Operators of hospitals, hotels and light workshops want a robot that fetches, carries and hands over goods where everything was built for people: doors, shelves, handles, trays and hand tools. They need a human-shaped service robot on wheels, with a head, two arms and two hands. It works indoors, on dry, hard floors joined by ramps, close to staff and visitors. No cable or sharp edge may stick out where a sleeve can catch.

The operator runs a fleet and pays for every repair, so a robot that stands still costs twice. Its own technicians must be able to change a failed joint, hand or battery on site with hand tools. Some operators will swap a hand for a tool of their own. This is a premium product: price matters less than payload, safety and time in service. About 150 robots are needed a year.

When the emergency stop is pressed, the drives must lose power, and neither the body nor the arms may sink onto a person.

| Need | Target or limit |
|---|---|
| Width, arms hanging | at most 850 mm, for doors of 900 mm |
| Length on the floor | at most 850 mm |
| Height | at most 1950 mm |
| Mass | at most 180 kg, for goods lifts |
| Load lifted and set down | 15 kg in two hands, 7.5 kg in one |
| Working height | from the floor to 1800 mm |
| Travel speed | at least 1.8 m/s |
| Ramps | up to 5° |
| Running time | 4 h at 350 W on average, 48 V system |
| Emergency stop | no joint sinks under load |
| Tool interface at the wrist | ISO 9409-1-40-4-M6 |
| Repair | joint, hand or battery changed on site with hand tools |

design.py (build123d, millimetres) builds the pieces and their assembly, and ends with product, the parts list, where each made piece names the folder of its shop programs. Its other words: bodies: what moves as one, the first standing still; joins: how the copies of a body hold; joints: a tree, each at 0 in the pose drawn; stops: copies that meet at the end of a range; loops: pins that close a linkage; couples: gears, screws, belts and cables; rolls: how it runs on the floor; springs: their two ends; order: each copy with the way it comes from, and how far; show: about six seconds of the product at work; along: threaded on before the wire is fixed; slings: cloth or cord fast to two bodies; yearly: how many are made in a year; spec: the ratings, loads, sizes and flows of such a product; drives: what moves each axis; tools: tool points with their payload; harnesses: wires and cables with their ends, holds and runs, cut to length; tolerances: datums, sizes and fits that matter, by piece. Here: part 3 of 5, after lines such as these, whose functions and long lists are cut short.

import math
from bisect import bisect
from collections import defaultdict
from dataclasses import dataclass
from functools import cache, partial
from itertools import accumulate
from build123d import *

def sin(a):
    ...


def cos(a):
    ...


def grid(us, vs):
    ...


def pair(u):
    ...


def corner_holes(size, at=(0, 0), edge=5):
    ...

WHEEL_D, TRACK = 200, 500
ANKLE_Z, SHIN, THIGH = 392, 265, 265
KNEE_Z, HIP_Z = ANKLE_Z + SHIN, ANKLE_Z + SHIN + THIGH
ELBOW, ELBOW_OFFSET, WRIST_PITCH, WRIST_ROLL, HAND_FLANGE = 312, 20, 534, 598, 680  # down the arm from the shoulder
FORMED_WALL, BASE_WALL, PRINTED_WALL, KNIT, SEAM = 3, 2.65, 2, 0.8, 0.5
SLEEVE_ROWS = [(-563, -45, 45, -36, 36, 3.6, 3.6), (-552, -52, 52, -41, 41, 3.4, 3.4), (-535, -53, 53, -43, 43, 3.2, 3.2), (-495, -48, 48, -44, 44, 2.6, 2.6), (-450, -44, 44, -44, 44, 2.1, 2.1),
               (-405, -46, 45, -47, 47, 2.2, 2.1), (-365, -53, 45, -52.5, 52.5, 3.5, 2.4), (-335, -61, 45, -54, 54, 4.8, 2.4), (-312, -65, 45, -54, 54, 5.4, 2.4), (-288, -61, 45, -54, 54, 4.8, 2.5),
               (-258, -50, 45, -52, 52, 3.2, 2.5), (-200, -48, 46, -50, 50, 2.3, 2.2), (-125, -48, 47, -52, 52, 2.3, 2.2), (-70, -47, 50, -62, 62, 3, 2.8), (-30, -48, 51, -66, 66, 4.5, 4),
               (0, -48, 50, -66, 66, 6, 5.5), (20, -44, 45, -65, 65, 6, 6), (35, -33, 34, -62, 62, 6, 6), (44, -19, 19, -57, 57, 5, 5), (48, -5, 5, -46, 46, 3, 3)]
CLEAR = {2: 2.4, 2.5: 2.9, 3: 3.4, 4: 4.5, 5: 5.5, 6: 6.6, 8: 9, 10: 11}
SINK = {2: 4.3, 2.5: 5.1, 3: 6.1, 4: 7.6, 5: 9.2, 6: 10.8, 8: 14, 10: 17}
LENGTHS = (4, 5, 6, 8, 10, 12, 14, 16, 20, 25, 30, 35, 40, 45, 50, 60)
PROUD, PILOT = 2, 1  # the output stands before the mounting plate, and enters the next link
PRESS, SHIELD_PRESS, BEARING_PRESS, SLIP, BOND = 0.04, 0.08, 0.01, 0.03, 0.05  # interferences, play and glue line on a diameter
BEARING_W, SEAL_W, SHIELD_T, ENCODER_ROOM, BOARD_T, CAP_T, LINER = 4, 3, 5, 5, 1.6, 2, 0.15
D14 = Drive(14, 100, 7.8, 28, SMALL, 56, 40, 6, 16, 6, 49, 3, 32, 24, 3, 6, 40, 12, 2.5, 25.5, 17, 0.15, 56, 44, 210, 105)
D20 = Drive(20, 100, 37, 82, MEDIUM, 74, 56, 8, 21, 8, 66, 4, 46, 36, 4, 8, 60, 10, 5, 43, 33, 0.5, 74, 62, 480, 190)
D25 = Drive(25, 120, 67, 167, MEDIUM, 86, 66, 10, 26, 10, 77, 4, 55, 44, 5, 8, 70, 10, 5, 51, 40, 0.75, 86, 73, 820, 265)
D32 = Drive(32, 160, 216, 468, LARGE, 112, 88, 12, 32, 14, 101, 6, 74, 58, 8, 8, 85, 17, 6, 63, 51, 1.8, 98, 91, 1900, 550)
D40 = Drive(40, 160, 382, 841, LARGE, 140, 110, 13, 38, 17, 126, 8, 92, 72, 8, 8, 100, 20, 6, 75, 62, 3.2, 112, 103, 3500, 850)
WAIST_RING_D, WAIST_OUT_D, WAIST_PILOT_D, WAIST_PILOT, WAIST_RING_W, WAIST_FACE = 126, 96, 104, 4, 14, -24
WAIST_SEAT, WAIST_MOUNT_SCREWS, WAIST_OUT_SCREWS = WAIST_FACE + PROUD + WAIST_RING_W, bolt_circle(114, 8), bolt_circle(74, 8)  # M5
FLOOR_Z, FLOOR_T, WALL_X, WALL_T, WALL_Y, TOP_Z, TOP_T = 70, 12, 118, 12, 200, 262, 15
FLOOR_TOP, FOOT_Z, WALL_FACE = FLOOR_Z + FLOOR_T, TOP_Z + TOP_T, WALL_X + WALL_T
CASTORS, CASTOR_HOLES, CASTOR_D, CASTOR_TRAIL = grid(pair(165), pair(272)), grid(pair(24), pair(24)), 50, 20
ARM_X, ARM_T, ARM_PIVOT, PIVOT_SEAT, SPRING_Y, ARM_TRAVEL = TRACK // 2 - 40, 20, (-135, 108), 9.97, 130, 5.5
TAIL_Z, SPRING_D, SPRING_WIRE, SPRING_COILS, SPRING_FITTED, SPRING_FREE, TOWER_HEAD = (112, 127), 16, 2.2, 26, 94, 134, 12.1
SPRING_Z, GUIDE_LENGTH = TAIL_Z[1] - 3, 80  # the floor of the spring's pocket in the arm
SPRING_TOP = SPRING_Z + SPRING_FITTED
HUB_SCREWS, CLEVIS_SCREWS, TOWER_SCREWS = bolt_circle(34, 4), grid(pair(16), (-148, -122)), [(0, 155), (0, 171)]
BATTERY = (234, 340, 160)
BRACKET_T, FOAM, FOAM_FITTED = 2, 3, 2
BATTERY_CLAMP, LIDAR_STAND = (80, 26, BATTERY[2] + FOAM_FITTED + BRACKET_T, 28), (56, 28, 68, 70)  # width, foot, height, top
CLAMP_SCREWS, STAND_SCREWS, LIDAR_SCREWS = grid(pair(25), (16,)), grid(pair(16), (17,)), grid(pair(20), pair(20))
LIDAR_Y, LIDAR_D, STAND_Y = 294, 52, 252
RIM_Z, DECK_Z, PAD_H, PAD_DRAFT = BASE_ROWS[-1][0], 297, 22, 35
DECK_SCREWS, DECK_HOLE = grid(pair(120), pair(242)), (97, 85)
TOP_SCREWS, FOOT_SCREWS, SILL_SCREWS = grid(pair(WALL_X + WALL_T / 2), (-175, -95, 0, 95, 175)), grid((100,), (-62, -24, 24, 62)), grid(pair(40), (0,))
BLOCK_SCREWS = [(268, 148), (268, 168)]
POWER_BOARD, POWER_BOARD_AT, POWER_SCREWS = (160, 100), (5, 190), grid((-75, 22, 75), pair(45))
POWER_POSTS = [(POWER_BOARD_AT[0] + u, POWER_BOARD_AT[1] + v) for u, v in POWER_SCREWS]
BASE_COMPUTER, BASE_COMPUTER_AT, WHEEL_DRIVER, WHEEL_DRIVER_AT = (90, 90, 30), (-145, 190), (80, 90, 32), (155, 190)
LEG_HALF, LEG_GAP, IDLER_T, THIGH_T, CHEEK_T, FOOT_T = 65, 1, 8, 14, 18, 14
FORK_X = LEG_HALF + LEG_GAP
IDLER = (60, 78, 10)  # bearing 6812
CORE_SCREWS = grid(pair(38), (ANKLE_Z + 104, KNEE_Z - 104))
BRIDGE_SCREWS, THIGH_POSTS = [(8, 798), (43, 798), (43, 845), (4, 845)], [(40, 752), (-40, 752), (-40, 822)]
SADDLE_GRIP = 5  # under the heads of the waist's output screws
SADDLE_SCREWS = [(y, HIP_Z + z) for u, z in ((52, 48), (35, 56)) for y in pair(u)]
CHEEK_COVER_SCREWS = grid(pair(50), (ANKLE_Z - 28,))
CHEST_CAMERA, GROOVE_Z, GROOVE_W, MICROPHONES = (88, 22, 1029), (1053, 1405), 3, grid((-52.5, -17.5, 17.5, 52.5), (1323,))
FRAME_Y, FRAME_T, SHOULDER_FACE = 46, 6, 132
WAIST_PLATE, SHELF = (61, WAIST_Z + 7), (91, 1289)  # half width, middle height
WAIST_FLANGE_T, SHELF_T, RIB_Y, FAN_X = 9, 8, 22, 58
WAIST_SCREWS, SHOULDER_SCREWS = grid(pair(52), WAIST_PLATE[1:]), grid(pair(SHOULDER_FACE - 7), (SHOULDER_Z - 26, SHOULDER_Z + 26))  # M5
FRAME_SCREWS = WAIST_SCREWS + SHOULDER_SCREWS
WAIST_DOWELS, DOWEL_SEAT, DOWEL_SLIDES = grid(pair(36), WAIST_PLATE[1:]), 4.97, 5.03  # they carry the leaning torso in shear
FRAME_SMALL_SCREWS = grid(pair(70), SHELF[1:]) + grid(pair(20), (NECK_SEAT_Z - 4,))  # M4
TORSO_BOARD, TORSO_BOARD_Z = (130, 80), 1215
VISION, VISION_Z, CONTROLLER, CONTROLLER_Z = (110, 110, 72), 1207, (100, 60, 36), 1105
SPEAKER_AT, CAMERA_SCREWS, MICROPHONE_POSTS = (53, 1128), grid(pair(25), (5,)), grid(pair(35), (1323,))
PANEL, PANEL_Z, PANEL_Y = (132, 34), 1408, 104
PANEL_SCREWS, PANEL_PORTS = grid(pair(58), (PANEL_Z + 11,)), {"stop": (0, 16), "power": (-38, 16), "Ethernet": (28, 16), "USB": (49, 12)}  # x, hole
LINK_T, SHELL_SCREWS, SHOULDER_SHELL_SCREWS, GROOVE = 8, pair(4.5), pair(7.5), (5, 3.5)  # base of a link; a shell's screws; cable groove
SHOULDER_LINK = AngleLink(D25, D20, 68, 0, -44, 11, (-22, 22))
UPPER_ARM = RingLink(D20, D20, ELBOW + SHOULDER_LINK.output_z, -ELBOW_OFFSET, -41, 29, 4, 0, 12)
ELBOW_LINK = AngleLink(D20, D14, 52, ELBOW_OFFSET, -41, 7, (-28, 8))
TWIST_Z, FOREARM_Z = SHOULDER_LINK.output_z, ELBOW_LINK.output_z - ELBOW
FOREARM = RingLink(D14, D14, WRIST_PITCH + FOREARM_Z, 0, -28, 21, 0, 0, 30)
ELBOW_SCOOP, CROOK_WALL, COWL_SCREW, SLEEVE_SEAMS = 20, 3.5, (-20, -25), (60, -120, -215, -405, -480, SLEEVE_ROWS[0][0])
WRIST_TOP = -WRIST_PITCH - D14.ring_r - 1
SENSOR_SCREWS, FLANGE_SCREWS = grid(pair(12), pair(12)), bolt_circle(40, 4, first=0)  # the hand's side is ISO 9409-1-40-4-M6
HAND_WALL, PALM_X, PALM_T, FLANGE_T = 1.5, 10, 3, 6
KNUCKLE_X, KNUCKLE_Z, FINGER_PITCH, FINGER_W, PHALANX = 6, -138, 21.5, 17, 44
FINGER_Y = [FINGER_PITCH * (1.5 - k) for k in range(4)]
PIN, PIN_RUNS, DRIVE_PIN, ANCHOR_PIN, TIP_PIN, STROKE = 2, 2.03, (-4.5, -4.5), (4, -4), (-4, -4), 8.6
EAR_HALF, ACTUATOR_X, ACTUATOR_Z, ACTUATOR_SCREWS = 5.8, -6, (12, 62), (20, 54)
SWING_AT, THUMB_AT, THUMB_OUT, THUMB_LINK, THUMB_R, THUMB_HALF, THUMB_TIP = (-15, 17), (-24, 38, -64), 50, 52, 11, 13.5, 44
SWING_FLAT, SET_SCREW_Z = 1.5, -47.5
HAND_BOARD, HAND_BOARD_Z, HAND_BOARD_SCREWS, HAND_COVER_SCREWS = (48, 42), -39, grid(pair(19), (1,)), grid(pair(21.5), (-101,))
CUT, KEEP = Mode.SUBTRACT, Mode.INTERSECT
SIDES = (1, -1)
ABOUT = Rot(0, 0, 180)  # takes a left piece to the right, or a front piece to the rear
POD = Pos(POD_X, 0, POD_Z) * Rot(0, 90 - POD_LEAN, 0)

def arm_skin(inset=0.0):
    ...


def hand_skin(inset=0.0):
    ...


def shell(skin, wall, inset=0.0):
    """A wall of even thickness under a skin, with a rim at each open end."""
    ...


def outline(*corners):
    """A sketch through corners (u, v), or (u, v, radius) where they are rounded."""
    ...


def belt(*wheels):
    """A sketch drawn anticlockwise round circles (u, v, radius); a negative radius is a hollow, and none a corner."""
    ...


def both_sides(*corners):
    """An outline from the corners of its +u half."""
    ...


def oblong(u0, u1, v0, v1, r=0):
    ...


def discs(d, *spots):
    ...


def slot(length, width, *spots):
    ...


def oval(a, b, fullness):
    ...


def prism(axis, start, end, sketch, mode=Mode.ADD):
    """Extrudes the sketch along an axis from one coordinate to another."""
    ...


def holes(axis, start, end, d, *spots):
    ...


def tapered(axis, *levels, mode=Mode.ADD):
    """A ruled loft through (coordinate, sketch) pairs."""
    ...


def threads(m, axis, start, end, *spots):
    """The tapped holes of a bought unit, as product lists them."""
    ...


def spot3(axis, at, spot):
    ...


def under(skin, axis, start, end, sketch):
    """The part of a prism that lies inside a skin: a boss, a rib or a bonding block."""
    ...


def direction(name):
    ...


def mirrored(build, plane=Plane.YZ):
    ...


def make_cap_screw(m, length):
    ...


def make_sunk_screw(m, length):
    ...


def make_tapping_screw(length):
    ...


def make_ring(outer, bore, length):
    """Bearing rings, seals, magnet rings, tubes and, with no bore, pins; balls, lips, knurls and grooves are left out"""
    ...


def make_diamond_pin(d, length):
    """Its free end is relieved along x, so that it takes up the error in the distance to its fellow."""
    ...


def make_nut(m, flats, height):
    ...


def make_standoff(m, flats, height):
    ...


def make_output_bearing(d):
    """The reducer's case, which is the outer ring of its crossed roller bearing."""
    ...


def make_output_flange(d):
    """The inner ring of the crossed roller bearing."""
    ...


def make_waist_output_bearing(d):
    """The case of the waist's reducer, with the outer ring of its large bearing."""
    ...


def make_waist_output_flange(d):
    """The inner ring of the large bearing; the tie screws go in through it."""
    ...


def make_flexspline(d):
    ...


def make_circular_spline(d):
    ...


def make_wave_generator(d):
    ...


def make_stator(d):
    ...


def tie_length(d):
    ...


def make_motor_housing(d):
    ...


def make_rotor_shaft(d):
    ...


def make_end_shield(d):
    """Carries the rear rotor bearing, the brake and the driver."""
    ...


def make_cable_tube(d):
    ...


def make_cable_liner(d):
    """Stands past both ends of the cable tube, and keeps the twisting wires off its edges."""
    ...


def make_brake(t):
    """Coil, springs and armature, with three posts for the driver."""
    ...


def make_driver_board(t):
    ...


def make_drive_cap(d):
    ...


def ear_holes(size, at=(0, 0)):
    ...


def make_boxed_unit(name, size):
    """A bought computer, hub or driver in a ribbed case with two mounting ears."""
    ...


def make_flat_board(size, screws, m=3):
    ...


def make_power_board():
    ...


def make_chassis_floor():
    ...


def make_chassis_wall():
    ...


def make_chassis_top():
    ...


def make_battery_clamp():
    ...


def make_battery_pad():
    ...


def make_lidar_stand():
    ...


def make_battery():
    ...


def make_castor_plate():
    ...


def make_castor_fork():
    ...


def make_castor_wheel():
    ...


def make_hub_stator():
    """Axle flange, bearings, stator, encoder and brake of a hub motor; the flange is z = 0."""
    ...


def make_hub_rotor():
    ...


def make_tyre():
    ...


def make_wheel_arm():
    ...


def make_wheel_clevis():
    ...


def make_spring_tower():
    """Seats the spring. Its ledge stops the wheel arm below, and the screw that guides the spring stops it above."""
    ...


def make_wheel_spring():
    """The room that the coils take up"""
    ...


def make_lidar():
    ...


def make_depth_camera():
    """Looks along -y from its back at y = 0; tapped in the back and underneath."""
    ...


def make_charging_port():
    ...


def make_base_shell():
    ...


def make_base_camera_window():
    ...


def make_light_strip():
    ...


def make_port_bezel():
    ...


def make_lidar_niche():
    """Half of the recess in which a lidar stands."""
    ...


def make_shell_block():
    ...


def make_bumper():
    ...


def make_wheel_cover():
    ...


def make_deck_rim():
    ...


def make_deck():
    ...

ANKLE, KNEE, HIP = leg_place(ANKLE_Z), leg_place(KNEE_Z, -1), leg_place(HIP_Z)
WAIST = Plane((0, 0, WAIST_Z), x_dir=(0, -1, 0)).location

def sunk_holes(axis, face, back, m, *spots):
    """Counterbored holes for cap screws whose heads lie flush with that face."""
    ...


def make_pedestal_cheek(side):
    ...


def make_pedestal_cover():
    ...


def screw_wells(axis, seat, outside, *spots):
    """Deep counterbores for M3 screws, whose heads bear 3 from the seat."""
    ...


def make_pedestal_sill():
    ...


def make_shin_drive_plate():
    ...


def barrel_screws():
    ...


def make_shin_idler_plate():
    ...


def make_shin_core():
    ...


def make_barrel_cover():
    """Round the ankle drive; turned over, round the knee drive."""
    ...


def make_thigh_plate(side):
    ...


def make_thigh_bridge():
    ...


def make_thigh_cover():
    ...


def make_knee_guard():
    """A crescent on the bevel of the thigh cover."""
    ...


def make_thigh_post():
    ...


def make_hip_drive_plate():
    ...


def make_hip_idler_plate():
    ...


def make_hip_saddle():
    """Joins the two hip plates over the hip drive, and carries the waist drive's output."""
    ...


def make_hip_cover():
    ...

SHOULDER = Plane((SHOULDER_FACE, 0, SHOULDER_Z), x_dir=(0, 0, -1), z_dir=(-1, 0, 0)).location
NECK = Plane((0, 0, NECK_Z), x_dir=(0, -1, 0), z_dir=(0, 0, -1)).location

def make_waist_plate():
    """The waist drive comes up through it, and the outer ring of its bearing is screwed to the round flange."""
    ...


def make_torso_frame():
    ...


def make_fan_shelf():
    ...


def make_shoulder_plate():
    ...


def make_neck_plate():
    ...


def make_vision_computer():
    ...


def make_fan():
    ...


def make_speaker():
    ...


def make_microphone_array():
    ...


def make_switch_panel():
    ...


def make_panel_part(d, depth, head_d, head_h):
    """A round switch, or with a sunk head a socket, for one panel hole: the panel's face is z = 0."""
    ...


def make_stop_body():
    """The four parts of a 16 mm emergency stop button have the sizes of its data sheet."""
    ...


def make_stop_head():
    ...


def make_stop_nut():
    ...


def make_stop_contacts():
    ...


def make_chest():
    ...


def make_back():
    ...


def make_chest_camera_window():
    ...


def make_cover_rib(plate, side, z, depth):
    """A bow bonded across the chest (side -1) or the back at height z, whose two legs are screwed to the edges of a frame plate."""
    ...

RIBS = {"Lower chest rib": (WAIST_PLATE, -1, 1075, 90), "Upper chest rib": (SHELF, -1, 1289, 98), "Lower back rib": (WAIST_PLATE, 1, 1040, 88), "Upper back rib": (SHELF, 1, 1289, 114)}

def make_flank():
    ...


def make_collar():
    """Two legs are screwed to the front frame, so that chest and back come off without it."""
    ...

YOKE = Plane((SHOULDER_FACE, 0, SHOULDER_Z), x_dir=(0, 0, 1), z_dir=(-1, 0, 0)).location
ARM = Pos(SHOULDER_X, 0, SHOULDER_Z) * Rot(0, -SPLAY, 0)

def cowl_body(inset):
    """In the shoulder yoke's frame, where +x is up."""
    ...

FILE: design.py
def arm_shell_regions():
    """For each pair of shells: its outline seen from the front, the axis along which the two part, their seats on the link, and their screws."""
    x, z, scoop, middle = -ELBOW_OFFSET, -ELBOW, cos(ELBOW_SCOOP) / sin(ELBOW_SCOOP), LINK_T / 2
    return {"Shoulder": ([(-80, TWIST_Z + 2), (80, TWIST_Z + 2), (80, 60), (-80, 60)], "y", (D20.od / 2, SHOULDER_LINK.face_y - SHOULDER_LINK.thick),
                         grid(SHOULDER_SHELL_SCREWS, (middle - SHOULDER_LINK.drop,))),
            "Upper arm": ([(x, z + SEAM), (80, z + SEAM), (80, TWIST_Z + 1), (x - 50, TWIST_Z + 1), (x - 50, z + 50 * scoop)], "x", pair(UPPER_ARM.half),
                          grid(SHELL_SCREWS, (TWIST_Z - middle,))),
            "Elbow": ([(x - 40, z - 40 * scoop), (x - 40, FOREARM_Z + 2), (80, FOREARM_Z + 2), (80, z - SEAM), (x + 2, z - SEAM)], "x", pair(D14.od / 2),
                      grid(SHELL_SCREWS, (z + middle - ELBOW_LINK.drop,))),
            "Forearm": ([(-80, -560), (-36, -560), (-36, 40 - WRIST_PITCH, 8), (40, 40 - WRIST_PITCH, 8), (40, -560), (80, -560), (80, FOREARM_Z + 1), (-80, FOREARM_Z + 1)],
                        "y", pair(FOREARM.half), [(0, FOREARM_Z - middle)])}


def make_arm_shell(limb, side):
    corners, axis, seats, screws = arm_shell_regions()[limb]
    seat, (spread, z) = seats[side < 0], screws[0]
    with BuildPart() as cover:
        prism("y", -80, 80, outline(*corners))
        prism(axis, side * SEAM / 2, side * 90, oblong(-80, 80, -600, 60), KEEP)
        if limb == "Shoulder":  # the shoulder roll drive and the cowl turn between its cheeks
            prism("y", -53.5, 53.5, outline((-90, -69), (30, -58), (90, -10), (90, 70), (-90, 70)), CUT)
        add(shell(arm_skin, CROOK_WALL if (limb, side) == ("Upper arm", -1) else PRINTED_WALL, KNIT), mode=KEEP)
        end, width = (seat - 3, 120) if (limb, side) == ("Elbow", -1) else (side * 80, 2 * spread + 10)
        add(under(arm_skin(KNIT + PRINTED_WALL / 2), axis, seat, end, slot(width, 9.4, (0, z))))
        screw_wells(axis, seat, side * 80, *screws)
    return cover.part


def make_sleeve(top, hem):
    """One length of the knitted sleeve, which spans one joint. The last one's hem is gathered onto the wrist."""
    z, _, a, _, b, fullness, _ = SLEEVE_ROWS[0]
    with BuildPart() as sleeve:
        prism("z", hem - (hem == z), top, oblong(-80, 80, -80, 80))
        add(ARM.inverse() * YOKE * cowl_body(0), mode=CUT)
        add(shell(arm_skin, KNIT), mode=KEEP)
        if hem == z:
            edge = oval(a - 0.1, b - 0.1, fullness) - oblong(-31.5, 34.5, -33, 34)
            prism("z", WRIST_TOP, z + 0.3, edge - oval(a - 0.1 - KNIT, b - 0.1 - KNIT, fullness))
            prism("z", WRIST_TOP, WRIST_TOP + KNIT, edge)
    return sleeve.part


# ================================================================ hands
def palm_screws():
    return grid(FINGER_Y, [KNUCKLE_Z + z for z in ACTUATOR_SCREWS])


def swing_screws(side):
    return [(SWING_AT[0] + u, side * SWING_AT[1]) for u in pair(3.5)]


def make_palm_frame():
    """Left and right are alike."""
    back, board = PALM_X + PALM_T, [(y, HAND_BOARD_Z + z) for y, z in HAND_BOARD_SCREWS]
    with BuildPart() as palm:
        prism("z", -FLANGE_T, 0, oblong(-24.5, 24.5, -26, 26, 11))
        prism("z", 0, 3, discs(25 - SLIP))
        prism("x", PALM_X, back, both_sides((40, KNUCKLE_Z + 13, 3), (40, -80, 10), (26, -60, 10), (26, -FLANGE_T)))
        prism("x", PALM_X - 3, PALM_X, discs(5, *board))
        holes("z", -FLANGE_T, 0, CLEAR[6], *FLANGE_SCREWS)
        sunk_holes("z", 0, -FLANGE_T, 2, *swing_screws(1), *swing_screws(-1))
        holes("x", PALM_X, back, CLEAR[2], *palm_screws(), (0, HAND_COVER_SCREWS[0][1]))
        holes("x", PALM_X - 3, back, 2, *board, *HAND_COVER_SCREWS, *grid(pair(12), (-66,)))
    return palm.part


def make_hand_cover(side):
    """The back of the hand (1) or the palm."""
    seat, screws = (PALM_X + PALM_T, grid(pair(12), (-66,))) if side > 0 else (PALM_X, HAND_COVER_SCREWS)
    with BuildPart() as cover:
        prism("x", 1 + side * SEAM / 2, side * 40, oblong(-60, 60, -140, 10))
        if side < 0:
            prism("x", -40, -6.5, oblong(-60, 60, -56, -40), CUT)  # the thumb swings here
        add(shell(hand_skin, HAND_WALL), mode=KEEP)
        add(under(hand_skin(HAND_WALL / 2), "x", seat, side * 40, discs(7, *screws)))
        holes("x", seat, side * 40, CLEAR[2], *screws)
        holes("x", seat + side * 3, side * 40, SINK[2], *screws)
    return cover.part


# A finger's frame: the knuckle's axis is y, and the finger points along -z.
def make_knuckle():
    back = PALM_X - KNUCKLE_X
    with BuildPart() as knuckle:
        prism("y", -EAR_HALF, EAR_HALF, belt((0, 0, 3.5), (*ANCHOR_PIN, 2.4), (back + 6, 6, -6), (back, ACTUATOR_Z[1]), (-0.5, ACTUATOR_Z[1]), (-3.5, 6, -3)))
        prism("x", -10, 10, oblong(-2.1, 2.1, -20, 9, 2), CUT)
        holes("y", -EAR_HALF, EAR_HALF, PIN_RUNS)
        holes("y", -EAR_HALF, EAR_HALF, PIN, ANCHOR_PIN)
        holes("x", -1, back, CLEAR[2], *grid((0,), ACTUATOR_SCREWS))
    return knuckle.part


def make_finger_actuator():
    with BuildPart() as case:
        prism("z", *ACTUATOR_Z, oblong(ACTUATOR_X - 5.5, ACTUATOR_X + 5.5, -6, 6, 1.5))
        holes("z", ACTUATOR_Z[0], ACTUATOR_Z[0] + 18, 3.1, (ACTUATOR_X, 0))
        holes("x", -4, 0, 2, *grid((0,), ACTUATOR_SCREWS))
    return case.part


def make_actuator_rod():
    z = DRIVE_PIN[1]
    with BuildPart() as rod:
        prism("z", z, ACTUATOR_Z[0] + 8, discs(3, (ACTUATOR_X, 0)))
        prism("y", -1.8, 1.8, slot(6.6, 4.6, (-5.4, z)))
        prism("y", -2, 2, slot(4.3, PIN_RUNS, (-5.4, z)), CUT)
    return rod.part


def make_phalanx():
    half, inner = FINGER_W / 2, EAR_HALF + 0.2
    with BuildPart() as phalanx:
        prism("y", -half, half, slot(FINGER_W, PHALANX + FINGER_W, (0, -PHALANX / 2)))
        prism("y", -inner, inner, oblong(-half, half - 2, -60, 10), CUT)
        prism("x", 0, half, oblong(-inner, inner, -9, 20, 3.2) + oblong(-inner, inner, -70, 9 - PHALANX, 3.2), CUT)
        holes("y", -half, half, PIN, (0, 0), DRIVE_PIN, (0, -PHALANX))
    return phalanx.part


def make_finger_link():
    ends = [ANCHOR_PIN, (TIP_PIN[0], TIP_PIN[1] - PHALANX)]
    with BuildPart() as link:
        prism("y", -0.75, 0.75, belt(*((*end, 2) for end in ends)))
        holes("y", -1, 1, PIN_RUNS, *ends)
    return link.part


def make_fingertip(length):
    with BuildPart() as tip:
        tapered("z", (-9.5, oblong(-5, 8, -8, 8, 2)), (8 - length, oblong(-5, 4, -7, 7, 3)), (-length, oblong(-5, 0, -4, 4, 2)))
        prism("y", -EAR_HALF, EAR_HALF, belt((0, 0, 7.9), (-5, -9.5), (8, -9.5)))
        prism("x", -10, 10, oblong(-1.1, 1.1, -9, 20, 1.05), CUT)
        holes("y", -EAR_HALF, EAR_HALF, PIN_RUNS)
        holes("y", -EAR_HALF, EAR_HALF, PIN, TIP_PIN)
    return tip.part


def make_pad(length, width):
    with BuildPart() as pad:
        tapered("z", (0, oblong(-length / 2, length / 2, -width / 2, width / 2, 3)), (2.5, oblong(1.5 - length / 2, length / 2 - 1.5, 1 - width / 2, width / 2 - 1, 2.5)))
    return pad.part


def make_swing_motor():
    with BuildPart() as motor:
        prism("z", -42, -FLANGE_T, discs(12))
        holes("z", -42, -36, 4.1)
        holes("z", -FLANGE_T - 5, -FLANGE_T, 2, *grid(pair(3.5), (0,)))
    return motor.part


def make_swing_shaft():
    with BuildPart() as shaft:
        prism("z", 0, 14, discs(4 - SLIP))
        prism("z", 0, 7, oblong(-2, 2, -2, -SWING_FLAT), CUT)
    return shaft.part


def make_thumb_base(side):
    x, y, z = THUMB_AT
    with BuildPart() as fork:
        prism("x", x - THUMB_HALF, x + THUMB_HALF, belt(*[(side * c[0], *c[1:]) for c in ((11, -44), (11, -51), (y, z, 8), (y + 2, -44))][::side]))
        prism("x", x - THUMB_R - 0.2, x + THUMB_R + 0.2, oblong(-60, 60, -90, -51), CUT)
        holes("z", -51, -44, 4, (SWING_AT[0], side * SWING_AT[1]))
        holes("y", side * 11, side * SWING_AT[1], 3, (SWING_AT[0], SET_SCREW_Z))
        holes("x", -50, 0, 3, (side * y, z))
    return fork.part


# The thumb's frame: its first flexion axis is x, and it points along -z.
def make_thumb_servo():
    with BuildPart() as servo:
        prism("x", -9.5, 9.5, belt((0, 0, 9), (-9, -21), (9, -21)))
        holes("x", -10, 10, 7.2)
    return servo.part


def make_thumb_shell():
    """Two of these close round the thumb's servos."""
    with BuildPart() as half:
        prism("x", 0, THUMB_R, slot(2 * THUMB_R, THUMB_LINK + 2 * THUMB_R, (0, -THUMB_LINK / 2)))
        fillet(half.faces().sort_by(Axis.X)[-1].edges(), 2)
        prism("x", 0, 9.5, slot(18.6, THUMB_LINK + 18.6, (0, -THUMB_LINK / 2)), CUT)
        holes("x", 0, THUMB_R, 7.6, (0, 0), (0, -THUMB_LINK))
        holes("y", -THUMB_R, THUMB_R, 5, (0, -3))  # way for the leads
    return half.part


def make_thumb_tip():
    with BuildPart() as tip:
        prism("x", -THUMB_HALF, THUMB_HALF, belt((0, 0, 8), (-8, -12), (8, -12)))
        prism("x", -THUMB_R - 0.2, THUMB_R + 0.2, oblong(-10, 10, -12, 10), CUT)
        prism("z", -15, -12, oblong(-THUMB_HALF, THUMB_HALF, -8, 8))
        tapered("z", *((z, oblong(-THUMB_HALF, THUMB_HALF, -8, 8, 4)) for z in (-15, -19)), (7 - THUMB_TIP, oblong(-10, 10, -5, 8, 4)), (-THUMB_TIP, oblong(-5, 5, 2, 8, 2)))
        holes("x", -THUMB_HALF, THUMB_HALF, 3)
    return tip.part


# ================================================================ parts list and assembly
SHAPES, PIECES, PLACES, BODIES = {}, {}, defaultdict(list), defaultdict(list, base=[])
JOINS, JOINTS, COUPLES, DRIVES, LOOPS, STOPS, SPRINGS, SLINGS, TOOLS, HARNESSES = ([] for _ in range(10))
UNITS = {}  # joint: its drive's size, place and electric parts
X, Y, Z = Vector(1, 0, 0), Vector(0, 1, 0), Vector(0, 0, 1)
AL, AL_HARD, STEEL = "aluminium 6061-T6", "aluminium 7075-T6", "mild steel S235"
WHITE, BLACK, GREY, SILVER = "#ecece8 paint", "#1b1c1e paint", "#55585c paint", "#b9bcc0 paint"


def made(name, build, material, finish, **words):
    SHAPES.setdefault(name, cache(build))
    PIECES.setdefault(name, {"folder": name.lower().replace(" ", "_"), "material": material, "finish": finish, **words})
    return name


def bought(name, build, sold_as, material=None, finish=None, grams=None, **words):
    SHAPES.setdefault(name, cache(build))
    PIECES.setdefault(name, {"bought": sold_as, **({"material": material, "finish": finish, "grams": round(grams, 1)} if material else {}), **words})
    return name


def copies(piece):
    return [place * SHAPES[piece]() for place in PLACES[piece]]


def point(frame, *at):
    return [round(v, 4) for v in (frame * Pos(*at)).position]


def way(frame, *along):
    return [round(v, 6) for v in (frame * Pos(*along)).position - frame.position]

class Bench:
    """A run of assembly steps, with the frame in which places are given and the body that takes the pieces."""

    def __init__(self, frame, body, steps=None):
        self.frame, self.body, self.steps = frame, body, [] if steps is None else steps

    def at(self, place=Pos(), body=None):
        return Bench(self.frame * place, body or self.body, self.steps)

    def aside(self, place=Pos(), body=None):
        return Bench(self.frame * place, body or self.body)

    def copy(self, piece, place=Pos(), body=None, **joins):
        PLACES[piece].append(self.frame * place)
        name = f"{piece}-{len(PLACES[piece])}"
        BODIES[body or self.body].append(name)
        JOINS.extend([name, other, how] for how, other in joins.items())
        return name

    def step(self, names, side, travel):
        self.steps.append({"put": names, "from": way(self.frame, side), "travel": travel})
        return names

    def put(self, piece, place=Pos(), side=Z, travel=150, body=None, **joins):
        return self.step([self.copy(piece, place, body, **joins)], side, travel)[0]

    def take(self, group, name, side, travel=150):
        self.steps.append({"group": name, "steps": group.steps})
        self.step(["@" + name], side, travel)

    def fasteners(self, piece, axis, at, spots, travel):
        side = direction(axis)
        return self.step([self.copy(piece, Plane(spot3(axis[1], at, s), z_dir=side).location) for s in spots], side, travel)

    def screws(self, m, length, axis, at, spots, past=2):
        """Cap screws whose heads bear at that coordinate and look along the axis, such as "-x"."""
        piece = bought(f"Cap screw M{m}x{length}", partial(make_cap_screw, m, length), f"ISO4762 M{m}x{length}")
        return self.fasteners(piece, axis, at, spots, length + m + past)

    def sunk_screws(self, m, length, axis, at, spots):
        piece = bought(f"Countersunk screw M{m}x{length}", partial(make_sunk_screw, m, length), f"ISO10642 M{m}x{length}")
        return self.fasteners(piece, axis, at, spots, length + 2)

    def tapping_screws(self, length, axis, at, spots):
        piece = bought(f"Tapping screw 2.9x{length}", partial(make_tapping_screw, length), f"TAPPING 2.9x{length}")
        return self.fasteners(piece, axis, at, spots, length + 5)

    def standoffs(self, m, flats, height, axis, at, spots):
        piece = bought(f"Standoff M{m}x{height}", partial(make_standoff, m, flats, height), f"hexagon standoff M{m} x {height}, male and female", "brass", "nickel",
                       flats * flats * height / 150, threads=[*threads(m, "z", height, max(height - 2.5 * m, 1), (0, 0)), {**threads(m, "z", 0, -2 * m, (0, 0))[0], "male": True}])
        return self.fasteners(piece, axis, at, spots, 3 * m)

    def bearing(self, name, bore, outer, width, place, side, inner_body, outer_body):
        """Both rings of a sealed thin-section ball bearing."""
        sold_as, middle, grams = f"thin section ball bearing {name}-2RS, {bore} x {outer} x {width}", (bore + outer) / 2, (outer ** 2 - bore ** 2) * width / 450
        rings = [bought(f"Bearing {name} {which} ring", partial(make_ring, *sizes, width), sold_as, "bearing steel", "bright steel", grams)
                 for which, sizes in (("inner", (middle - 0.4, bore)), ("outer", (outer, middle + 0.4)))]
        return self.step([self.copy(rings[0], place, inner_body), self.copy(rings[1], place, outer_body)], side, 120)

    def joint(self, name, parent, child, at, axis, span=None, kind="hinge"):
        JOINTS.append({"name": name, "type": kind, "on": parent, "moves": child, "at": point(self.frame, at), "axis": way(self.frame, axis), **({"range": list(span)} if span else {})})

    def mount_screws(self, d, place):
        length = next(n for n in LENGTHS if n >= d.nose + 0.3 * d.mount_m)
        self.at(place).screws(d.mount_m, length, "-z", PROUD + d.mount_m, d.mount_screws)

    def output_screws(self, d, place, thick, sunk=False):
        grip = thick - sunk * d.out_m
        return self.at(place).screws(d.out_m, next(n for n in LENGTHS if n >= grip + 1.1 * d.out_m), "-z", -grip, d.out_screws)


def build_drive(bench, name, d, place, case, output, span, speed, sense=1, carried=False, capped=True, turn=0, wide=False):
    """Builds one joint drive aside and lists its joint.

    case, output: the two bodies; carried: the case is the one that moves; turn: where the output stands; wide: with the waist's large bearing.
    """
    t, n, rotor = d.train, d.size, name + " rotor"
    unit = bench.aside(place, case)
    motor = f"frameless torque motor {d.stator_d} x {d.stack}, bore {d.rotor_bore}, {d.motor_nm} N m, 48 V"
    housing = unit.put(made(f"Motor housing {n}", partial(make_motor_housing, d), AL, "aluminium"))
    unit.put(bought(f"Shaft seal {t.name}", partial(make_ring, t.shaft + 4, t.shaft, SEAL_W), f"shaft seal {t.shaft} x {t.shaft + 4} x {SEAL_W}, NBR", "rubber NBR", "black rubber", 1),
             Pos(0, 0, d.housing_z - 1), -Z, 10, press=housing)
    stator = unit.put(bought(f"Motor stator {n}", partial(make_stator, d), motor, "laminated silicon steel", "copper", 0.72 * d.motor_grams), glue=housing)

    spindle = unit.aside(body=rotor)
    shaft = spindle.put(made(f"Rotor shaft {n}", partial(make_rotor_shaft, d), "alloy steel 42CrMo4", "bright steel"))
    magnets = spindle.put(bought(f"Motor rotor {n}", partial(make_ring, d.gap_d - 1.2, d.rotor_bore, d.stack + 2), motor, "steel ring with neodymium magnets", "nickel",
                                 0.28 * d.motor_grams), Pos(0, 0, d.stack_z - 1), -Z, glue=shaft)
    front = spindle.bearing(t.bearing_name, t.shaft, t.bearing, BEARING_W, Pos(0, 0, d.housing_z + 2), -Z, rotor, case)
    rear = spindle.bearing(t.bearing_name, t.shaft, t.bearing, BEARING_W, Pos(0, 0, d.shield_z - 0.2), Z, rotor, case)
    unit.take(spindle, name + " spindle", Z)
    shield = unit.put(made(f"End shield {n}", partial(make_end_shield, d), AL, "aluminium"), press=housing)
    # The shaft's seats are ground to k5; like the seal's lip, they are drawn at their nominal size
    JOINS.extend([[front[0], shaft, "press"], [rear[0], shaft, "press"], [front[1], housing, "press"], [rear[1], shield, "press"]])

    brake = None
    if t.brake_d:
        sold_as, seat = f"spring-applied brake {t.brake_nm} N m, 48 V, bore {t.shaft - 1}, {t.brake_d} x {t.brake_h}", Pos(0, 0, d.shield_z + SHIELD_T)
        brake = unit.copy(bought(f"Brake {t.name}", partial(make_brake, t), sold_as, "steel", "blackened steel", t.brake_d ** 2 * t.brake_h / 280), seat)
        disc = unit.copy(bought(f"Brake disc {t.name}", partial(make_ring, t.brake_d - 12, t.shaft - 1, 4), sold_as, "steel", "grey steel", t.brake_d ** 2 / 150),
                         seat * Pos(0, 0, 0.3), rotor, press=shaft)
        unit.step([brake, disc], Z, 60)

    reducer = f"strain wave reducer, high-torque hollow unit {n}, {d.ratio} to 1, with crossed roller bearing"
    if wide:
        reducer += f" of pitch circle {WAIST_OUT_D}, for a tilting moment of at least 370 N m"
        rings = ((make_waist_output_bearing, 1310, {}), (make_waist_output_flange, 870, {"threads": threads(d.out_m, "z", WAIST_FACE, WAIST_SEAT - 3, *WAIST_OUT_SCREWS)}))
    else:
        rings = ((make_output_bearing, 0.3 * d.reducer_grams, {"threads": threads(d.mount_m, "z", d.seat_z, d.housing_z - d.spline, *d.mount_screws)}),
                 (make_output_flange, 0.24 * d.reducer_grams, {"threads": threads(d.out_m, "z", 0, d.seat_z + 1, *d.out_screws)}))
    parts = [unit.copy(bought(f"{part} {n}{'W' * wide}", partial(build, d), reducer, "alloy steel", finish, grams, **words), Rot(0, 0, turn * (body == output)), body)
             for part, finish, body, build, grams, words in (("Output bearing", "blackened steel", case, *rings[0]), ("Output flange", "bright steel", output, *rings[1]),
                                                             ("Flexspline", "bright steel", output, make_flexspline, 0.06 * d.reducer_grams, {}),
                                                             ("Circular spline", "grey steel", case, make_circular_spline, 0.27 * d.reducer_grams, {}),
                                                             ("Wave generator", "bright steel", rotor, make_wave_generator, 0.13 * d.reducer_grams, {}))]
    unit.step(parts, -Z, 40)
    JOINS.append([parts[4], shaft, "press"])
    unit.screws(d.mount_m, tie_length(d), "-z", d.seat_z + d.mount_m + 1, d.tie_screws, past=2 + wide * (d.seat_z - WAIST_FACE))
    tube = unit.put(made(f"Cable tube {n}", partial(make_cable_tube, d), AL, "aluminium"), Pos(0, 0, 1), -Z, body=output, glue=parts[1])
    unit.put(bought(f"Cable liner {n}", partial(make_cable_liner, d), f"thin-wall nylon bushing tube {t.tube_bore} x {LINER}, cut to {d.encoder_z + 4:g}", "nylon", "white plastic", t.tube_bore * d.encoder_z / 1750),
             Pos(0, 0, 0.2), -Z, body=output, glue=tube)
    # The motor's ring is read by light, so that the output's sensor just above it feels no magnet but its own.
    code_d = 2 * t.track_r + 4
    unit.put(bought(f"Motor encoder ring {t.name}", partial(make_ring, code_d, t.shaft - 0.9, 1.5), f"reflective code disc {code_d:g} x {t.shaft - 1}, incremental",
                    "stainless steel 316", "bright steel", (code_d ** 2 - t.shaft ** 2) / 105), Pos(0, 0, d.encoder_z), Z, 30, rotor, glue=shaft)
    unit.put(bought(f"Output encoder ring {t.name}", partial(make_ring, t.magnet_d, t.tube + BOND, 2), f"magnetic encoder ring {t.magnet_d} x {t.tube} x 2, N48SH, two poles, absolute",
                    "neodymium magnet", "nickel", (t.magnet_d ** 2 - t.tube ** 2) / 85), Pos(0, 0, d.encoder_z + 2), Z, 30, output, glue=tube)
    if not brake:
        unit.standoffs(t.board_m, 3.5, ENCODER_ROOM, "+z", d.shield_z + SHIELD_T, d.board_screws)
    board = unit.put(made(f"Driver board {t.name}", partial(make_driver_board, t), "FR4", "green"), Pos(0, 0, d.board_z), Z, 30)
    unit.screws(t.board_m, {"S": 5, "M": 20, "L": 22}[t.name], "+z", d.board_z + BOARD_T, d.board_screws)
    if capped:
        unit.put(made(f"Drive cap {n}", partial(make_drive_cap, d), "PA12", "dark grey plastic"), Pos(0, 0, d.length), Z, 10)
        unit.sunk_screws(3, 8, "+z", d.length + CAP_T, d.cap_screws)

    unit.joint(name, *((output, case) if carried else (case, output)), (0, 0, 0), Z * sense, span)
    unit.joint(rotor, case, rotor, (0, 0, d.stack_z), Z * (-sense if carried else sense))
    COUPLES.append({"follows": rotor, "drive": name, "ratio": -d.ratio, "between": [parts[4], parts[2]], "unit": True})
    DRIVES.append({"joint": name, "by": [stator, magnets], "rated": d.rated, "peak": d.peak, "speed": speed, "brake": bool(brake)})
    UNITS[name] = {"size": d, "frame": unit.frame, "housing": housing, "board": board, "stator": stator, "brake": brake}
    return unit


ANODISED = "#1b1c1e anodised"
BOXES = {}  # name: the copy of each unit or board that is wired


def printed(name, build, finish):
    return made(name, build, "PA12", finish)


def dowel(d, length):
    return bought(f"Dowel pin {d}x{length}", partial(make_ring, d, 0, length), f"hardened dowel pin ISO 8734, {d} x {length}", "hardened steel", "bright steel", d * d * length / 162)


def facing(at, z_dir, x_dir=None):
    return Plane(at, x_dir=x_dir, z_dir=z_dir).location


def depth_camera():
    return bought("Depth camera", make_depth_camera, "RGB-D depth camera, USB, 5 V 2.5 W", "aluminium", "black plastic", 75,
                  threads=threads(3, "y", 0, -7, *CAMERA_SCREWS) + threads(3, "z", -12, -5, *grid(pair(25), (-12,))))


def build_castor(b, number):
    sold_as, fork, wheel = "swivel castor, top plate 60 x 60, 50 x 24 polyurethane, 80 kg", f"castor {number} fork", f"castor {number} wheel"
    axle = (0, CASTOR_TRAIL, CASTOR_D / 2)
    parts = [b.copy(bought("Castor plate", make_castor_plate, sold_as, "zinc steel", "zinc steel", 120)),
             b.copy(bought("Castor fork", make_castor_fork, sold_as, "zinc steel", "zinc steel", 110), body=fork),
             b.copy(bought("Castor wheel", make_castor_wheel, sold_as, "polyurethane", "dark grey plastic", 60), facing(axle, X), wheel)]
    b.step(parts, -Z, 40)
    b.screws(6, 12, "-z", FLOOR_Z - 2.5, CASTOR_HOLES)
    b.joint(f"castor {number} swivel", "base", fork, (0, 0, FLOOR_Z - 8), Z)
    b.joint(wheel, fork, wheel, axle, X)
    return [wheel, parts[2]]


def build_wheel(base, side, name):
    b, carrier, wheel = base.at(Pos(side * ARM_X, 0, 0)), f"{name} wheel arm", f"{name} wheel"
    clevis = b.put(made("Wheel clevis", make_wheel_clevis, AL, "aluminium"))
    b.screws(6, 20, "-z", FLOOR_Z, CLEVIS_SCREWS)
    swing, hub = b.aside(body=carrier), facing((side * ARM_T / 2, 0, WHEEL_D / 2), X * side, Y)
    arm = swing.put(made("Wheel arm", make_wheel_arm, AL, "aluminium"))
    swing.put(bought("Pivot bush", partial(make_ring, 12, 10.04, ARM_T), "wrapped bush 10 x 12 x 20, PTFE lined", "bronze", "bronze", 5), facing((-ARM_T / 2, *ARM_PIVOT), X), X, 30, press=arm)
    sold_as = "hub servo motor 200 mm, 48 V 400 W, with encoder and parking brake"
    parts = [swing.copy(bought("Hub motor stator", make_hub_stator, sold_as, "steel and copper", "grey steel", 2900, threads=threads(6, "z", 0, 12, *HUB_SCREWS)), hub),
             swing.copy(bought("Hub motor rotor", make_hub_rotor, sold_as, "aluminium and magnets", "aluminium", 1500), hub, wheel),
             swing.copy(bought("Tyre", make_tyre, sold_as, "polyurethane", "black rubber", 600), hub, wheel)]
    swing.step(parts, X * side, 30)
    swing.at(hub).screws(6, 30, "-z", -ARM_T, HUB_SCREWS)
    b.take(swing, carrier, Z, 300)
    b.put(dowel(10, 45), facing((-22.5, *ARM_PIVOT), X), X * side, 60, press=clevis)
    tower = b.put(made("Spring tower", make_spring_tower, AL, "aluminium"), side=Y, travel=40)
    b.screws(6, 20, "-z", FLOOR_Z, TOWER_SCREWS)
    spring = b.put(made("Wheel spring", make_wheel_spring, "spring steel", "blackened steel"), Pos(0, SPRING_Y, SPRING_Z), X * side, 120)
    screw = bought("Spring guide screw", partial(make_cap_screw, 10, GUIDE_LENGTH), f"socket cap screw M10 x {GUIDE_LENGTH}, threaded up to the head", "steel", "blackened steel", 57,
                   threads=[{**threads(10, "z", 0, -GUIDE_LENGTH, (0, 0))[0], "male": True}])
    guide = b.fasteners(screw, "+z", SPRING_TOP + TOWER_HEAD, [(0, SPRING_Y)], GUIDE_LENGTH + 12)[0]
    b.joint(carrier, "base", carrier, (0, *ARM_PIVOT), X, pair(-ARM_TRAVEL))  # the wheel follows hollows as well as bumps
    b.joint(wheel, carrier, wheel, (side * 40, 0, WHEEL_D / 2), X)
    STOPS.extend([{"joint": carrier, "at": -ARM_TRAVEL, "between": [arm, tower]}, {"joint": carrier, "at": ARM_TRAVEL, "between": [arm, guide]}])
    SPRINGS.append({"copy": spring, "from": ["base", point(b.frame, 0, SPRING_Y, SPRING_TOP)], "to": [carrier, point(b.frame, 0, SPRING_Y, SPRING_Z)]})
    DRIVES.append({"joint": wheel, "by": parts[:2], "rated": 12, "peak": 30, "speed": 1150, "brake": True})
    BOXES[wheel], BOXES[carrier] = parts[0], arm
    return [wheel, parts[2]]


def build_chassis(b):
    floor = b.put(made("Chassis floor", make_chassis_floor, STEEL, BLACK))
    for x in (WALL_X, -WALL_FACE):
        b.put(made("Chassis wall", make_chassis_wall, STEEL, BLACK), Pos(x, 0, 0), weld=floor)
    wheels = [build_wheel(b, 1, "left"), build_wheel(b, -1, "right"), *(build_castor(b.at(Pos(*spot)), k + 1) for k, spot in enumerate(CASTORS))]
    b.put(bought("Battery", make_battery, "lithium iron phosphate battery 48 V 42 Ah, 16 x 7 cells 32700 of 6 Ah, with BMS, thermistor and 40 A fuse", "cells in a steel case", "#27406b paint", 21000), Pos(0, 0, FLOOR_TOP), Z, 250)
    for end in (b, b.at(ABOUT)):
        clamp, stand, lidar = end.at(Pos(0, BATTERY[1] / 2, FLOOR_TOP)), end.at(Pos(0, -STAND_Y, FLOOR_TOP)), Pos(0, STAND_Y - LIDAR_Y, LIDAR_STAND[2])
        group = clamp.aside()
        name = group.put(made("Battery clamp", make_battery_clamp, "galvanised steel DX51D", "zinc steel"))
        group.put(bought("Battery pad", make_battery_pad, "self-adhesive EPDM foam strip 20 x 3, cut to 80", "EPDM foam", "black rubber", 0.8), side=-Z, travel=20, glue=name)
        clamp.take(group, name.lower(), Z)
        clamp.screws(5, 12, "+z", BRACKET_T, CLAMP_SCREWS)
        group = stand.aside()
        name = group.put(made("Lidar stand", make_lidar_stand, "galvanised steel DX51D", "zinc steel"))
        group.put(bought("Lidar", make_lidar, "2D lidar scanner, 12 V 3 W, 25 m", "plastic", "black plastic", 170, threads=threads(3, "z", 0, 8, *LIDAR_SCREWS)), lidar)
        group.at(lidar).screws(3, 8, "-z", -BRACKET_T, LIDAR_SCREWS)
        stand.take(group, name.lower(), Z)
        stand.screws(5, 12, "+z", BRACKET_T, STAND_SCREWS)
    b.put(depth_camera(), Pos(0, -314, FLOOR_TOP + 12), -Y, 40)
    b.put(bought("Charging port", make_charging_port, "charging contact block, 2 poles, 60 V 20 A", "plastic and brass", "dark grey plastic", 160,
                 threads=threads(3, "z", FLOOR_TOP, FLOOR_TOP + 7, *grid(pair(25), (326,)))), side=Y, travel=40)
    b.screws(3, 16, "-z", FLOOR_Z, grid(pair(25), pair(326)))
    b.standoffs(3, 5.5, 10, "+x", WALL_FACE, POWER_POSTS)
    b.put(made("Power board", make_power_board, "FR4", "green"), facing((WALL_FACE + 10, *POWER_BOARD_AT), X, Y), X, 20)
    b.screws(3, 6, "+x", WALL_FACE + 10 + BOARD_T, POWER_POSTS, past=36)
    for name, size, at, sold_as in (("Base computer", BASE_COMPUTER, BASE_COMPUTER_AT, "navigation computer with attitude sensor, 48 V 20 W"),
                                    ("Wheel driver", WHEEL_DRIVER, WHEEL_DRIVER_AT, "two-channel servo driver, 48 V 2 x 15 A, CAN")):
        b.put(bought(name, partial(make_boxed_unit, name, size), sold_as, "aluminium", ANODISED, 380), facing((WALL_FACE, *at), X, Y), X, 20)
        b.screws(3, 8, "+x", WALL_FACE + 2, ear_holes(size, at))
    b.put(made("Chassis top", make_chassis_top, STEEL, BLACK))
    b.screws(8, 25, "+z", FOOT_Z, TOP_SCREWS)
    b.put(printed("Pedestal sill", make_pedestal_sill, BLACK))
    b.screws(3, 8, "+z", FOOT_Z + 3, SILL_SCREWS)
    return wheels


def close_base(b):
    """For service, deck and shell slide up the shin, and lay bare battery, boards and wheels."""
    tub = b.aside()
    skin = tub.put(made("Base shell", make_base_shell, "ABS", WHITE))
    for end in (tub, tub.at(ABOUT)):
        for name, build, stuff, left, right in (("Lidar niche", make_lidar_niche, "ABS", -Z, -Z), ("Shell block", make_shell_block, "PA12", -X, X)):
            end.put(made(f"{name} left", build, stuff, WHITE), side=left, travel=200, glue=skin)
            end.put(made(f"{name} right", partial(mirrored, SHAPES[f"{name} left"]), stuff, WHITE), side=right, travel=200, glue=skin)
        end.put(bought("Bumper", make_bumper, "rubber bumper strip 16 x 10, EPDM, cut to length", "rubber EPDM", "black rubber", 150), side=-Y, glue=skin)
        end.put(made("Wheel cover", make_wheel_cover, "ABS", GREY), POD * Pos(0, 0, 0.1), X, 20, glue=skin)
    tub.put(made("Base camera window", make_base_camera_window, "resin", "black plastic"), side=-Y, travel=20, glue=skin)
    tub.put(bought("Light strip", make_light_strip, "flexible LED light strip in a diffuser, 12 V 2 W", "polyurethane", "#c8ccff plastic", 6), side=-Y, travel=20, glue=skin)
    tub.put(printed("Port bezel", make_port_bezel, GREY), side=Y, travel=20, glue=skin)
    b.take(tub, "base shell", Z, 750)
    b.tapping_screws(19, "-z", FLOOR_Z, [(u * x, v * y) for x, y in BLOCK_SCREWS for u, v in grid(SIDES, SIDES)])
    b.standoffs(3, 5.5, DECK_Z - FOOT_Z, "+z", FOOT_Z, DECK_SCREWS)
    b.put(made("Deck rim", make_deck_rim, "ABS", "#8d9096 paint"), travel=500, glue=skin)
    b.put(made("Deck", make_deck, "ABS", BLACK), travel=500)
    b.sunk_screws(3, 8, "+z", DECK_Z + FORMED_WALL, DECK_SCREWS)
    for end in (b, b.at(ABOUT)):
        cover = end.copy(made("Pedestal cover", make_pedestal_cover, "ABS", BLACK))
        end.steps.append({"put": [cover], "path": [way(end.frame, 0, 0, PAD_H), way(end.frame, 100, 0, 0)]})
        end.screws(3, 8, "+x", FORK_X + CHEEK_T + 3, CHEEK_COVER_SCREWS)


def fit_idler(b, z, carrier, outer_body):
    rings = b.bearing("6812", *IDLER, facing((-FORK_X, 0, z), -X), -X, b.body, outer_body)
    JOINS.append([rings[0], carrier, "press"])  # the spigot is k6, drawn at its nominal size
    return rings[1]


def build_shin(base):
    b = base.aside(body="shin")
    b.put(made("Shin drive plate", make_shin_drive_plate, AL_HARD, ANODISED))
    b.take(build_drive(b, "ankle", D40, ANKLE, "shin", "base", (-90, 90), 45, -1, carried=True, capped=False), "ankle drive", -X)
    b.mount_screws(D40, ANKLE)
    b.take(build_drive(b, "knee", D40, KNEE, "shin", "thigh", (0, 148), 60, -1, capped=False), "knee drive", -X)  # folded, the hip lies on the ankle barrel
    b.mount_screws(D40, KNEE)
    b.put(made("Shin core", make_shin_core, AL, ANODISED), side=-X)
    b.screws(8, 20, "+x", LEG_HALF - 8, CORE_SCREWS)
    for place in (Pos(), Pos(0, 0, ANKLE_Z + KNEE_Z) * Rot(180, 0, 0)):
        b.put(made("Barrel cover", make_barrel_cover, "ABS", BLACK), place, -X)
    plate = b.put(made("Shin idler plate", make_shin_idler_plate, AL, ANODISED), side=-X)
    b.screws(5, 12, "-x", 5 - LEG_HALF, CORE_SCREWS)
    b.tapping_screws(13, "-x", 3 - LEG_HALF, barrel_screws())
    ankle_ring, knee_ring = fit_idler(b, ANKLE_Z, plate, "base"), fit_idler(b, KNEE_Z, plate, "thigh")
    foot = b.at(body="base")
    foot.put(made("Pedestal drive cheek", partial(make_pedestal_cheek, 1), AL_HARD, ANODISED), side=X)
    foot.output_screws(D40, ANKLE, CHEEK_T - PILOT)
    foot.put(made("Pedestal idler cheek", partial(make_pedestal_cheek, -1), AL_HARD, ANODISED), side=-X, press=ankle_ring)
    base.take(b, "shin", Z)
    base.screws(10, 25, "+z", FOOT_Z + FOOT_T, [(s * x, y) for x, y in FOOT_SCREWS for s in SIDES])
    return knee_ring


def build_thigh(base, knee_ring):
    b = base.aside(body="hip")
    waist = b.at(body="torso")
    plate = waist.put(made("Waist plate", make_waist_plate, AL_HARD, "aluminium"))
    for (x, z), s in grid(WAIST_DOWELS, SIDES):
        pin = dowel(5, 14) if x > 0 else bought("Diamond pin 5x14", partial(make_diamond_pin, 5, 14), "hardened diamond locating pin 5 x 14", "hardened steel", "bright steel", 1.9)
        waist.put(pin, facing((x, s * (FRAME_Y - 8.5), z), Y * s, X), Y * s, 20, press=plate)
    waist.take(build_drive(b, "waist", D25, WAIST, "torso", "hip", (-170, 170), 90, carried=True, wide=True), "waist drive", -Z)
    waist.at(WAIST).screws(5, 16, "-z", WAIST_FACE + PROUD + 5, WAIST_MOUNT_SCREWS)
    b.put(made("Hip saddle", make_hip_saddle, AL, ANODISED), side=-Z)
    b.at(WAIST).screws(5, 12, "-z", WAIST_FACE - SADDLE_GRIP, WAIST_OUT_SCREWS, past=12)
    plate = b.put(made("Hip drive plate", make_hip_drive_plate, AL_HARD, ANODISED), side=X)
    b.screws(8, 16, "+x", LEG_HALF - 8, SADDLE_SCREWS)
    b.take(build_drive(b, "hip", D32, HIP, "hip", "thigh", (-35, 90), 60, -1, carried=True, capped=False), "hip drive", -X)
    b.mount_screws(D32, HIP)
    b.put(made("Hip cover", make_hip_cover, "ABS", BLACK), side=-X, glue=plate)
    idler = b.put(made("Hip idler plate", make_hip_idler_plate, AL, ANODISED), side=-X)
    b.screws(5, 12, "-x", 5 - LEG_HALF, SADDLE_SCREWS)
    hip_ring = fit_idler(b, HIP_Z, idler, "thigh")
    side = b.at(body="thigh")
    side.put(made("Thigh drive plate", partial(make_thigh_plate, 1), AL_HARD, ANODISED), side=X)
    side.output_screws(D32, HIP, THIGH_T - PILOT)
    side.put(made("Thigh bridge", make_thigh_bridge, AL, ANODISED), side=-X)
    side.screws(8, 25, "+x", FORK_X + THIGH_T, BRIDGE_SCREWS)
    thigh = base.at(body="thigh")
    thigh.take(b, "hip", X, 200)
    thigh.output_screws(D40, KNEE, THIGH_T - PILOT)
    JOINS.append([thigh.put(made("Thigh idler plate", partial(make_thigh_plate, -1), AL, ANODISED), side=-X, press=knee_ring), hip_ring, "press"])
    thigh.screws(8, 25, "-x", -FORK_X - THIGH_T, BRIDGE_SCREWS)
    for s, turn, axis in ((1, Pos(), "-x"), (-1, ABOUT, "+x")):
        group = thigh.aside()
        cover = group.put(made("Thigh cover", make_thigh_cover, "ABS", WHITE), turn)
        group.put(printed("Knee guard", make_knee_guard, BLACK), turn, X * s, 30, glue=cover)
        for spot in THIGH_POSTS:
            group.put(made("Thigh post", make_thigh_post, "ABS", "white plastic"), facing((s * (FORK_X + THIGH_T), *spot), X * s), -X * s, 50, glue=cover)
        thigh.take(group, cover.lower(), X * s, 50)
        thigh.screws(4, 20, axis, s * (FORK_X + 4), THIGH_POSTS)


def fit_panel_part(b, name, port, sizes, sold_as, finish, grams):
    x, d = PANEL_PORTS[port]
    place, thread = facing((x, PANEL_Y, PANEL_Z), Y, X), {"d": d, "pitch": 1, "from": [0, 0, 0]}
    b.put(bought(name, partial(make_panel_part, d, *sizes), sold_as, "plastic", finish, grams, threads=[{**thread, "male": True, "to": [0, 0, -10]}]), place, Y, 40)
    b.put(bought(f"Panel nut M{d}", partial(make_nut, d, d + 3, 3), f"panel nut M{d} x 1", "brass", "nickel", d / 6, threads=[{**thread, "male": False, "to": [0, 0, 3]}]),
          place * Pos(0, 0, -6), -Y, 60)


def fit_stop_button(b):
    sold_as, thread = "emergency stop button 16 mm, 30 mm head, twist release, 2 NC", {"d": 16, "pitch": 1}
    body = bought("Stop button body", make_stop_body, sold_as, "pa6", "black plastic", 5, threads=[{**thread, "male": True, "from": [0, 0, -9.5], "to": [0, 0, -0.5]}])
    nut = bought("Stop button nut", make_stop_nut, sold_as, "pa6", "grey plastic", 1.5, threads=[{**thread, "male": False, "from": [0, 0, -5.9], "to": [0, 0, -2]}])
    b.step([b.copy(body), b.copy(bought("Stop button head", make_stop_head, sold_as, "pa6", "#c8201e plastic", 6))], Z, 40)
    b.put(nut, Pos(0, 0, -1), -Z, 60)
    b.put(bought("Stop button contacts", make_stop_contacts, sold_as, "pa6", "grey plastic", 5), side=-Z, travel=60)


def build_torso(b):
    outside = FRAME_Y + FRAME_T
    rear, panel = b.aside(), b.aside()
    rear.put(made("Torso frame", make_torso_frame, AL, "aluminium"), Pos(0, FRAME_Y, 0))
    panel.put(printed("Switch panel", make_switch_panel, GREY))
    fit_panel_part(panel, "USB socket", "USB", (18, 8, -8), "USB 3.0 type C panel socket, 12 mm", "black plastic", 5)
    fit_panel_part(panel, "Ethernet socket", "Ethernet", (22, 12, -10), "gigabit Ethernet panel socket, M12 X-coded, 16 mm", "nickel", 12)
    fit_stop_button(panel.at(facing((PANEL_PORTS["stop"][0], PANEL_Y, PANEL_Z), Y, X)))
    fit_panel_part(panel, "Power switch", "power", (22, 13, 3), "latching push switch 16 mm, heavy-duty contacts, 60 V 5 A", "stainless steel", 12)
    rear.put(bought("Vision computer", make_vision_computer, "vision computer, 275 TOPS, 64 GB, 48 V 60 W", "aluminium", "grey steel", 870,
                    threads=threads(3, "z", 0, 8, *corner_holes(VISION, edge=8))), facing((0, FRAME_Y, VISION_Z), -Y, X), -Y)
    rear.screws(3, 12, "+y", outside, corner_holes(VISION, (0, VISION_Z), 8))
    rear.put(bought("Motion computer", partial(make_boxed_unit, "Motion computer", CONTROLLER), "real-time computer, four cores, with attitude sensor, 48 V 25 W", "aluminium", ANODISED, 350),
             facing((0, outside, CONTROLLER_Z), Y, X), Y)
    rear.screws(3, 8, "+y", outside + 2, ear_holes(CONTROLLER, (0, CONTROLLER_Z)))
    b.take(rear, "rear frame", Y)
    b.screws(5, 16, "+y", outside, WAIST_SCREWS)

    shelf = b.aside()
    shelf.put(made("Fan shelf", make_fan_shelf, AL, "aluminium"))
    for x in pair(FAN_X):
        shelf.put(bought("Fan", make_fan, "axial fan 40 x 40 x 10, 12 V 1 W, 11 m3/h", "plastic", "black plastic", 14), Pos(x, 0, SHELF[1] + SHELF_T / 2))
        shelf.screws(3, 16, "+z", SHELF[1] + SHELF_T / 2 + 10, corner_holes((40, 40), (x, 0), 4)[::3])
    b.take(shelf, "fan shelf", -Y)
    b.screws(4, 14, "+y", outside, FRAME_SMALL_SCREWS[:2])
    neck = build_drive(b, "neck yaw", D14, NECK, "torso", "neck", (-90, 90), 120, -1, capped=False)
    neck.at(NECK.inverse()).put(made("Neck plate", make_neck_plate, AL, "aluminium"), side=-Z)
    neck.screws(3, 14, "+z", D14.length + LINK_T, D14.rear_screws)
    b.take(neck, "neck yaw drive", -Y)
    b.screws(4, 14, "+y", outside, FRAME_SMALL_SCREWS[2:])
    b.take(panel, "switch panel", Y)
    b.screws(3, 8, "+y", outside + 3, PANEL_SCREWS)
    for s, name, turn in ((1, "left", Pos()), (-1, "right", ABOUT)):
        group = b.aside(turn)
        group.put(made("Shoulder plate", make_shoulder_plate, AL, "aluminium"))
        group.take(build_drive(group, f"{name} shoulder pitch", D25, SHOULDER, "torso", f"{name} shoulder yoke", (-170, 170), 120, s), f"{name} shoulder pitch drive", -X)
        group.mount_screws(D25, SHOULDER)
        b.take(group, f"{name} shoulder plate", -Y)
        b.screws(5, 16, "+y", outside, [spot for spot in SHOULDER_SCREWS if spot[0] * s > 0])
        b.put(bought("Speaker", make_speaker, "boxed loudspeaker 92 x 38, 4 ohm 3 W", "plastic", "black plastic", 55,
                     threads=[t for y in pair(FRAME_Y) for t in threads(3, "y", y, y * 38 / FRAME_Y, (0, 0))]), turn * Pos(SPEAKER_AT[0], 0, SPEAKER_AT[1]), -Y)
        b.screws(3, 12, "+y", outside, [(s * SPEAKER_AT[0], SPEAKER_AT[1])])

    front = b.aside()
    front.put("Torso frame", Pos(0, -outside, 0))
    front.put(depth_camera(), Pos(0, -outside, CHEST_CAMERA[2]), -Y)
    front.screws(3, 12, "+y", -FRAME_Y, [(x, CHEST_CAMERA[2] + z) for x, z in CAMERA_SCREWS])
    b.take(front, "front frame", -Y)
    b.screws(5, 16, "-y", -outside, FRAME_SCREWS)
    b.screws(4, 14, "-y", -outside, FRAME_SMALL_SCREWS)
    b.screws(3, 12, "-y", -outside, grid(pair(SPEAKER_AT[0]), SPEAKER_AT[1:]))
    board = made("Torso board", partial(make_flat_board, TORSO_BOARD, corner_holes(TORSO_BOARD)), "FR4", "green")
    array = bought("Microphone array", make_microphone_array, "linear four-microphone array, USB, 5 V", "FR4", "green plastic", 8)
    for piece, height, z, posts in ((board, 10, TORSO_BOARD_Z, corner_holes(TORSO_BOARD, (0, TORSO_BOARD_Z))), (array, 45, MICROPHONES[0][1], MICROPHONE_POSTS)):
        b.standoffs(3, 5.5, height, "-y", -outside, posts)
        b.put(piece, facing((0, -outside - height, z), -Y, X), -Y)
        b.screws(3, 6, "-y", -outside - height - BOARD_T, posts)


def close_torso(b):
    collar = b.put(printed("Collar", make_collar, WHITE))
    b.screws(3, 12, "-y", -FRAME_Y - FRAME_T - 6, PANEL_SCREWS)
    for name, build, side in (("Chest", make_chest, -1), ("Back", make_back, 1)):
        group = b.aside()
        cover = group.put(made(name, build, "ABS", WHITE))
        for rib, sizes in RIBS.items():
            if sizes[1] == side:
                group.put(printed(rib, partial(make_cover_rib, *sizes), "white plastic"), side=-Y * side, glue=cover)
        if side < 0:
            group.put(made("Chest camera window", make_chest_camera_window, "resin", "black plastic"), side=-Y, travel=20, glue=cover)
        b.take(group, name.lower(), Y * side)
        for (half, z), (s, axis) in grid((WAIST_PLATE, SHELF), ((1, "+x"), (-1, "-x"))):
            b.screws(3, 10, axis, s * (half + 4), [(side * RIB_Y, z)])
    for s, name, build, axis in ((1, "Flank left", make_flank, "+x"), (-1, "Flank right", partial(mirrored, make_flank), "-x")):
        b.put(made(name, build, "ABS", BLACK), side=X * s)
        for half, z in (WAIST_PLATE, SHELF):
            b.screws(3, 8, axis, s * (half + 3), [(0, z)])
    return collar


def pull_on(b, piece, first, second, far_body):
    """A knitted cover, stretched over a joint."""
    name = b.copy(piece, glue=first)
    JOINS.append([name, second, "glue"])
    SLINGS.append([name, b.body, far_body])
    b.steps.append({"put": [name], "in_place": "threaded"})
    return name
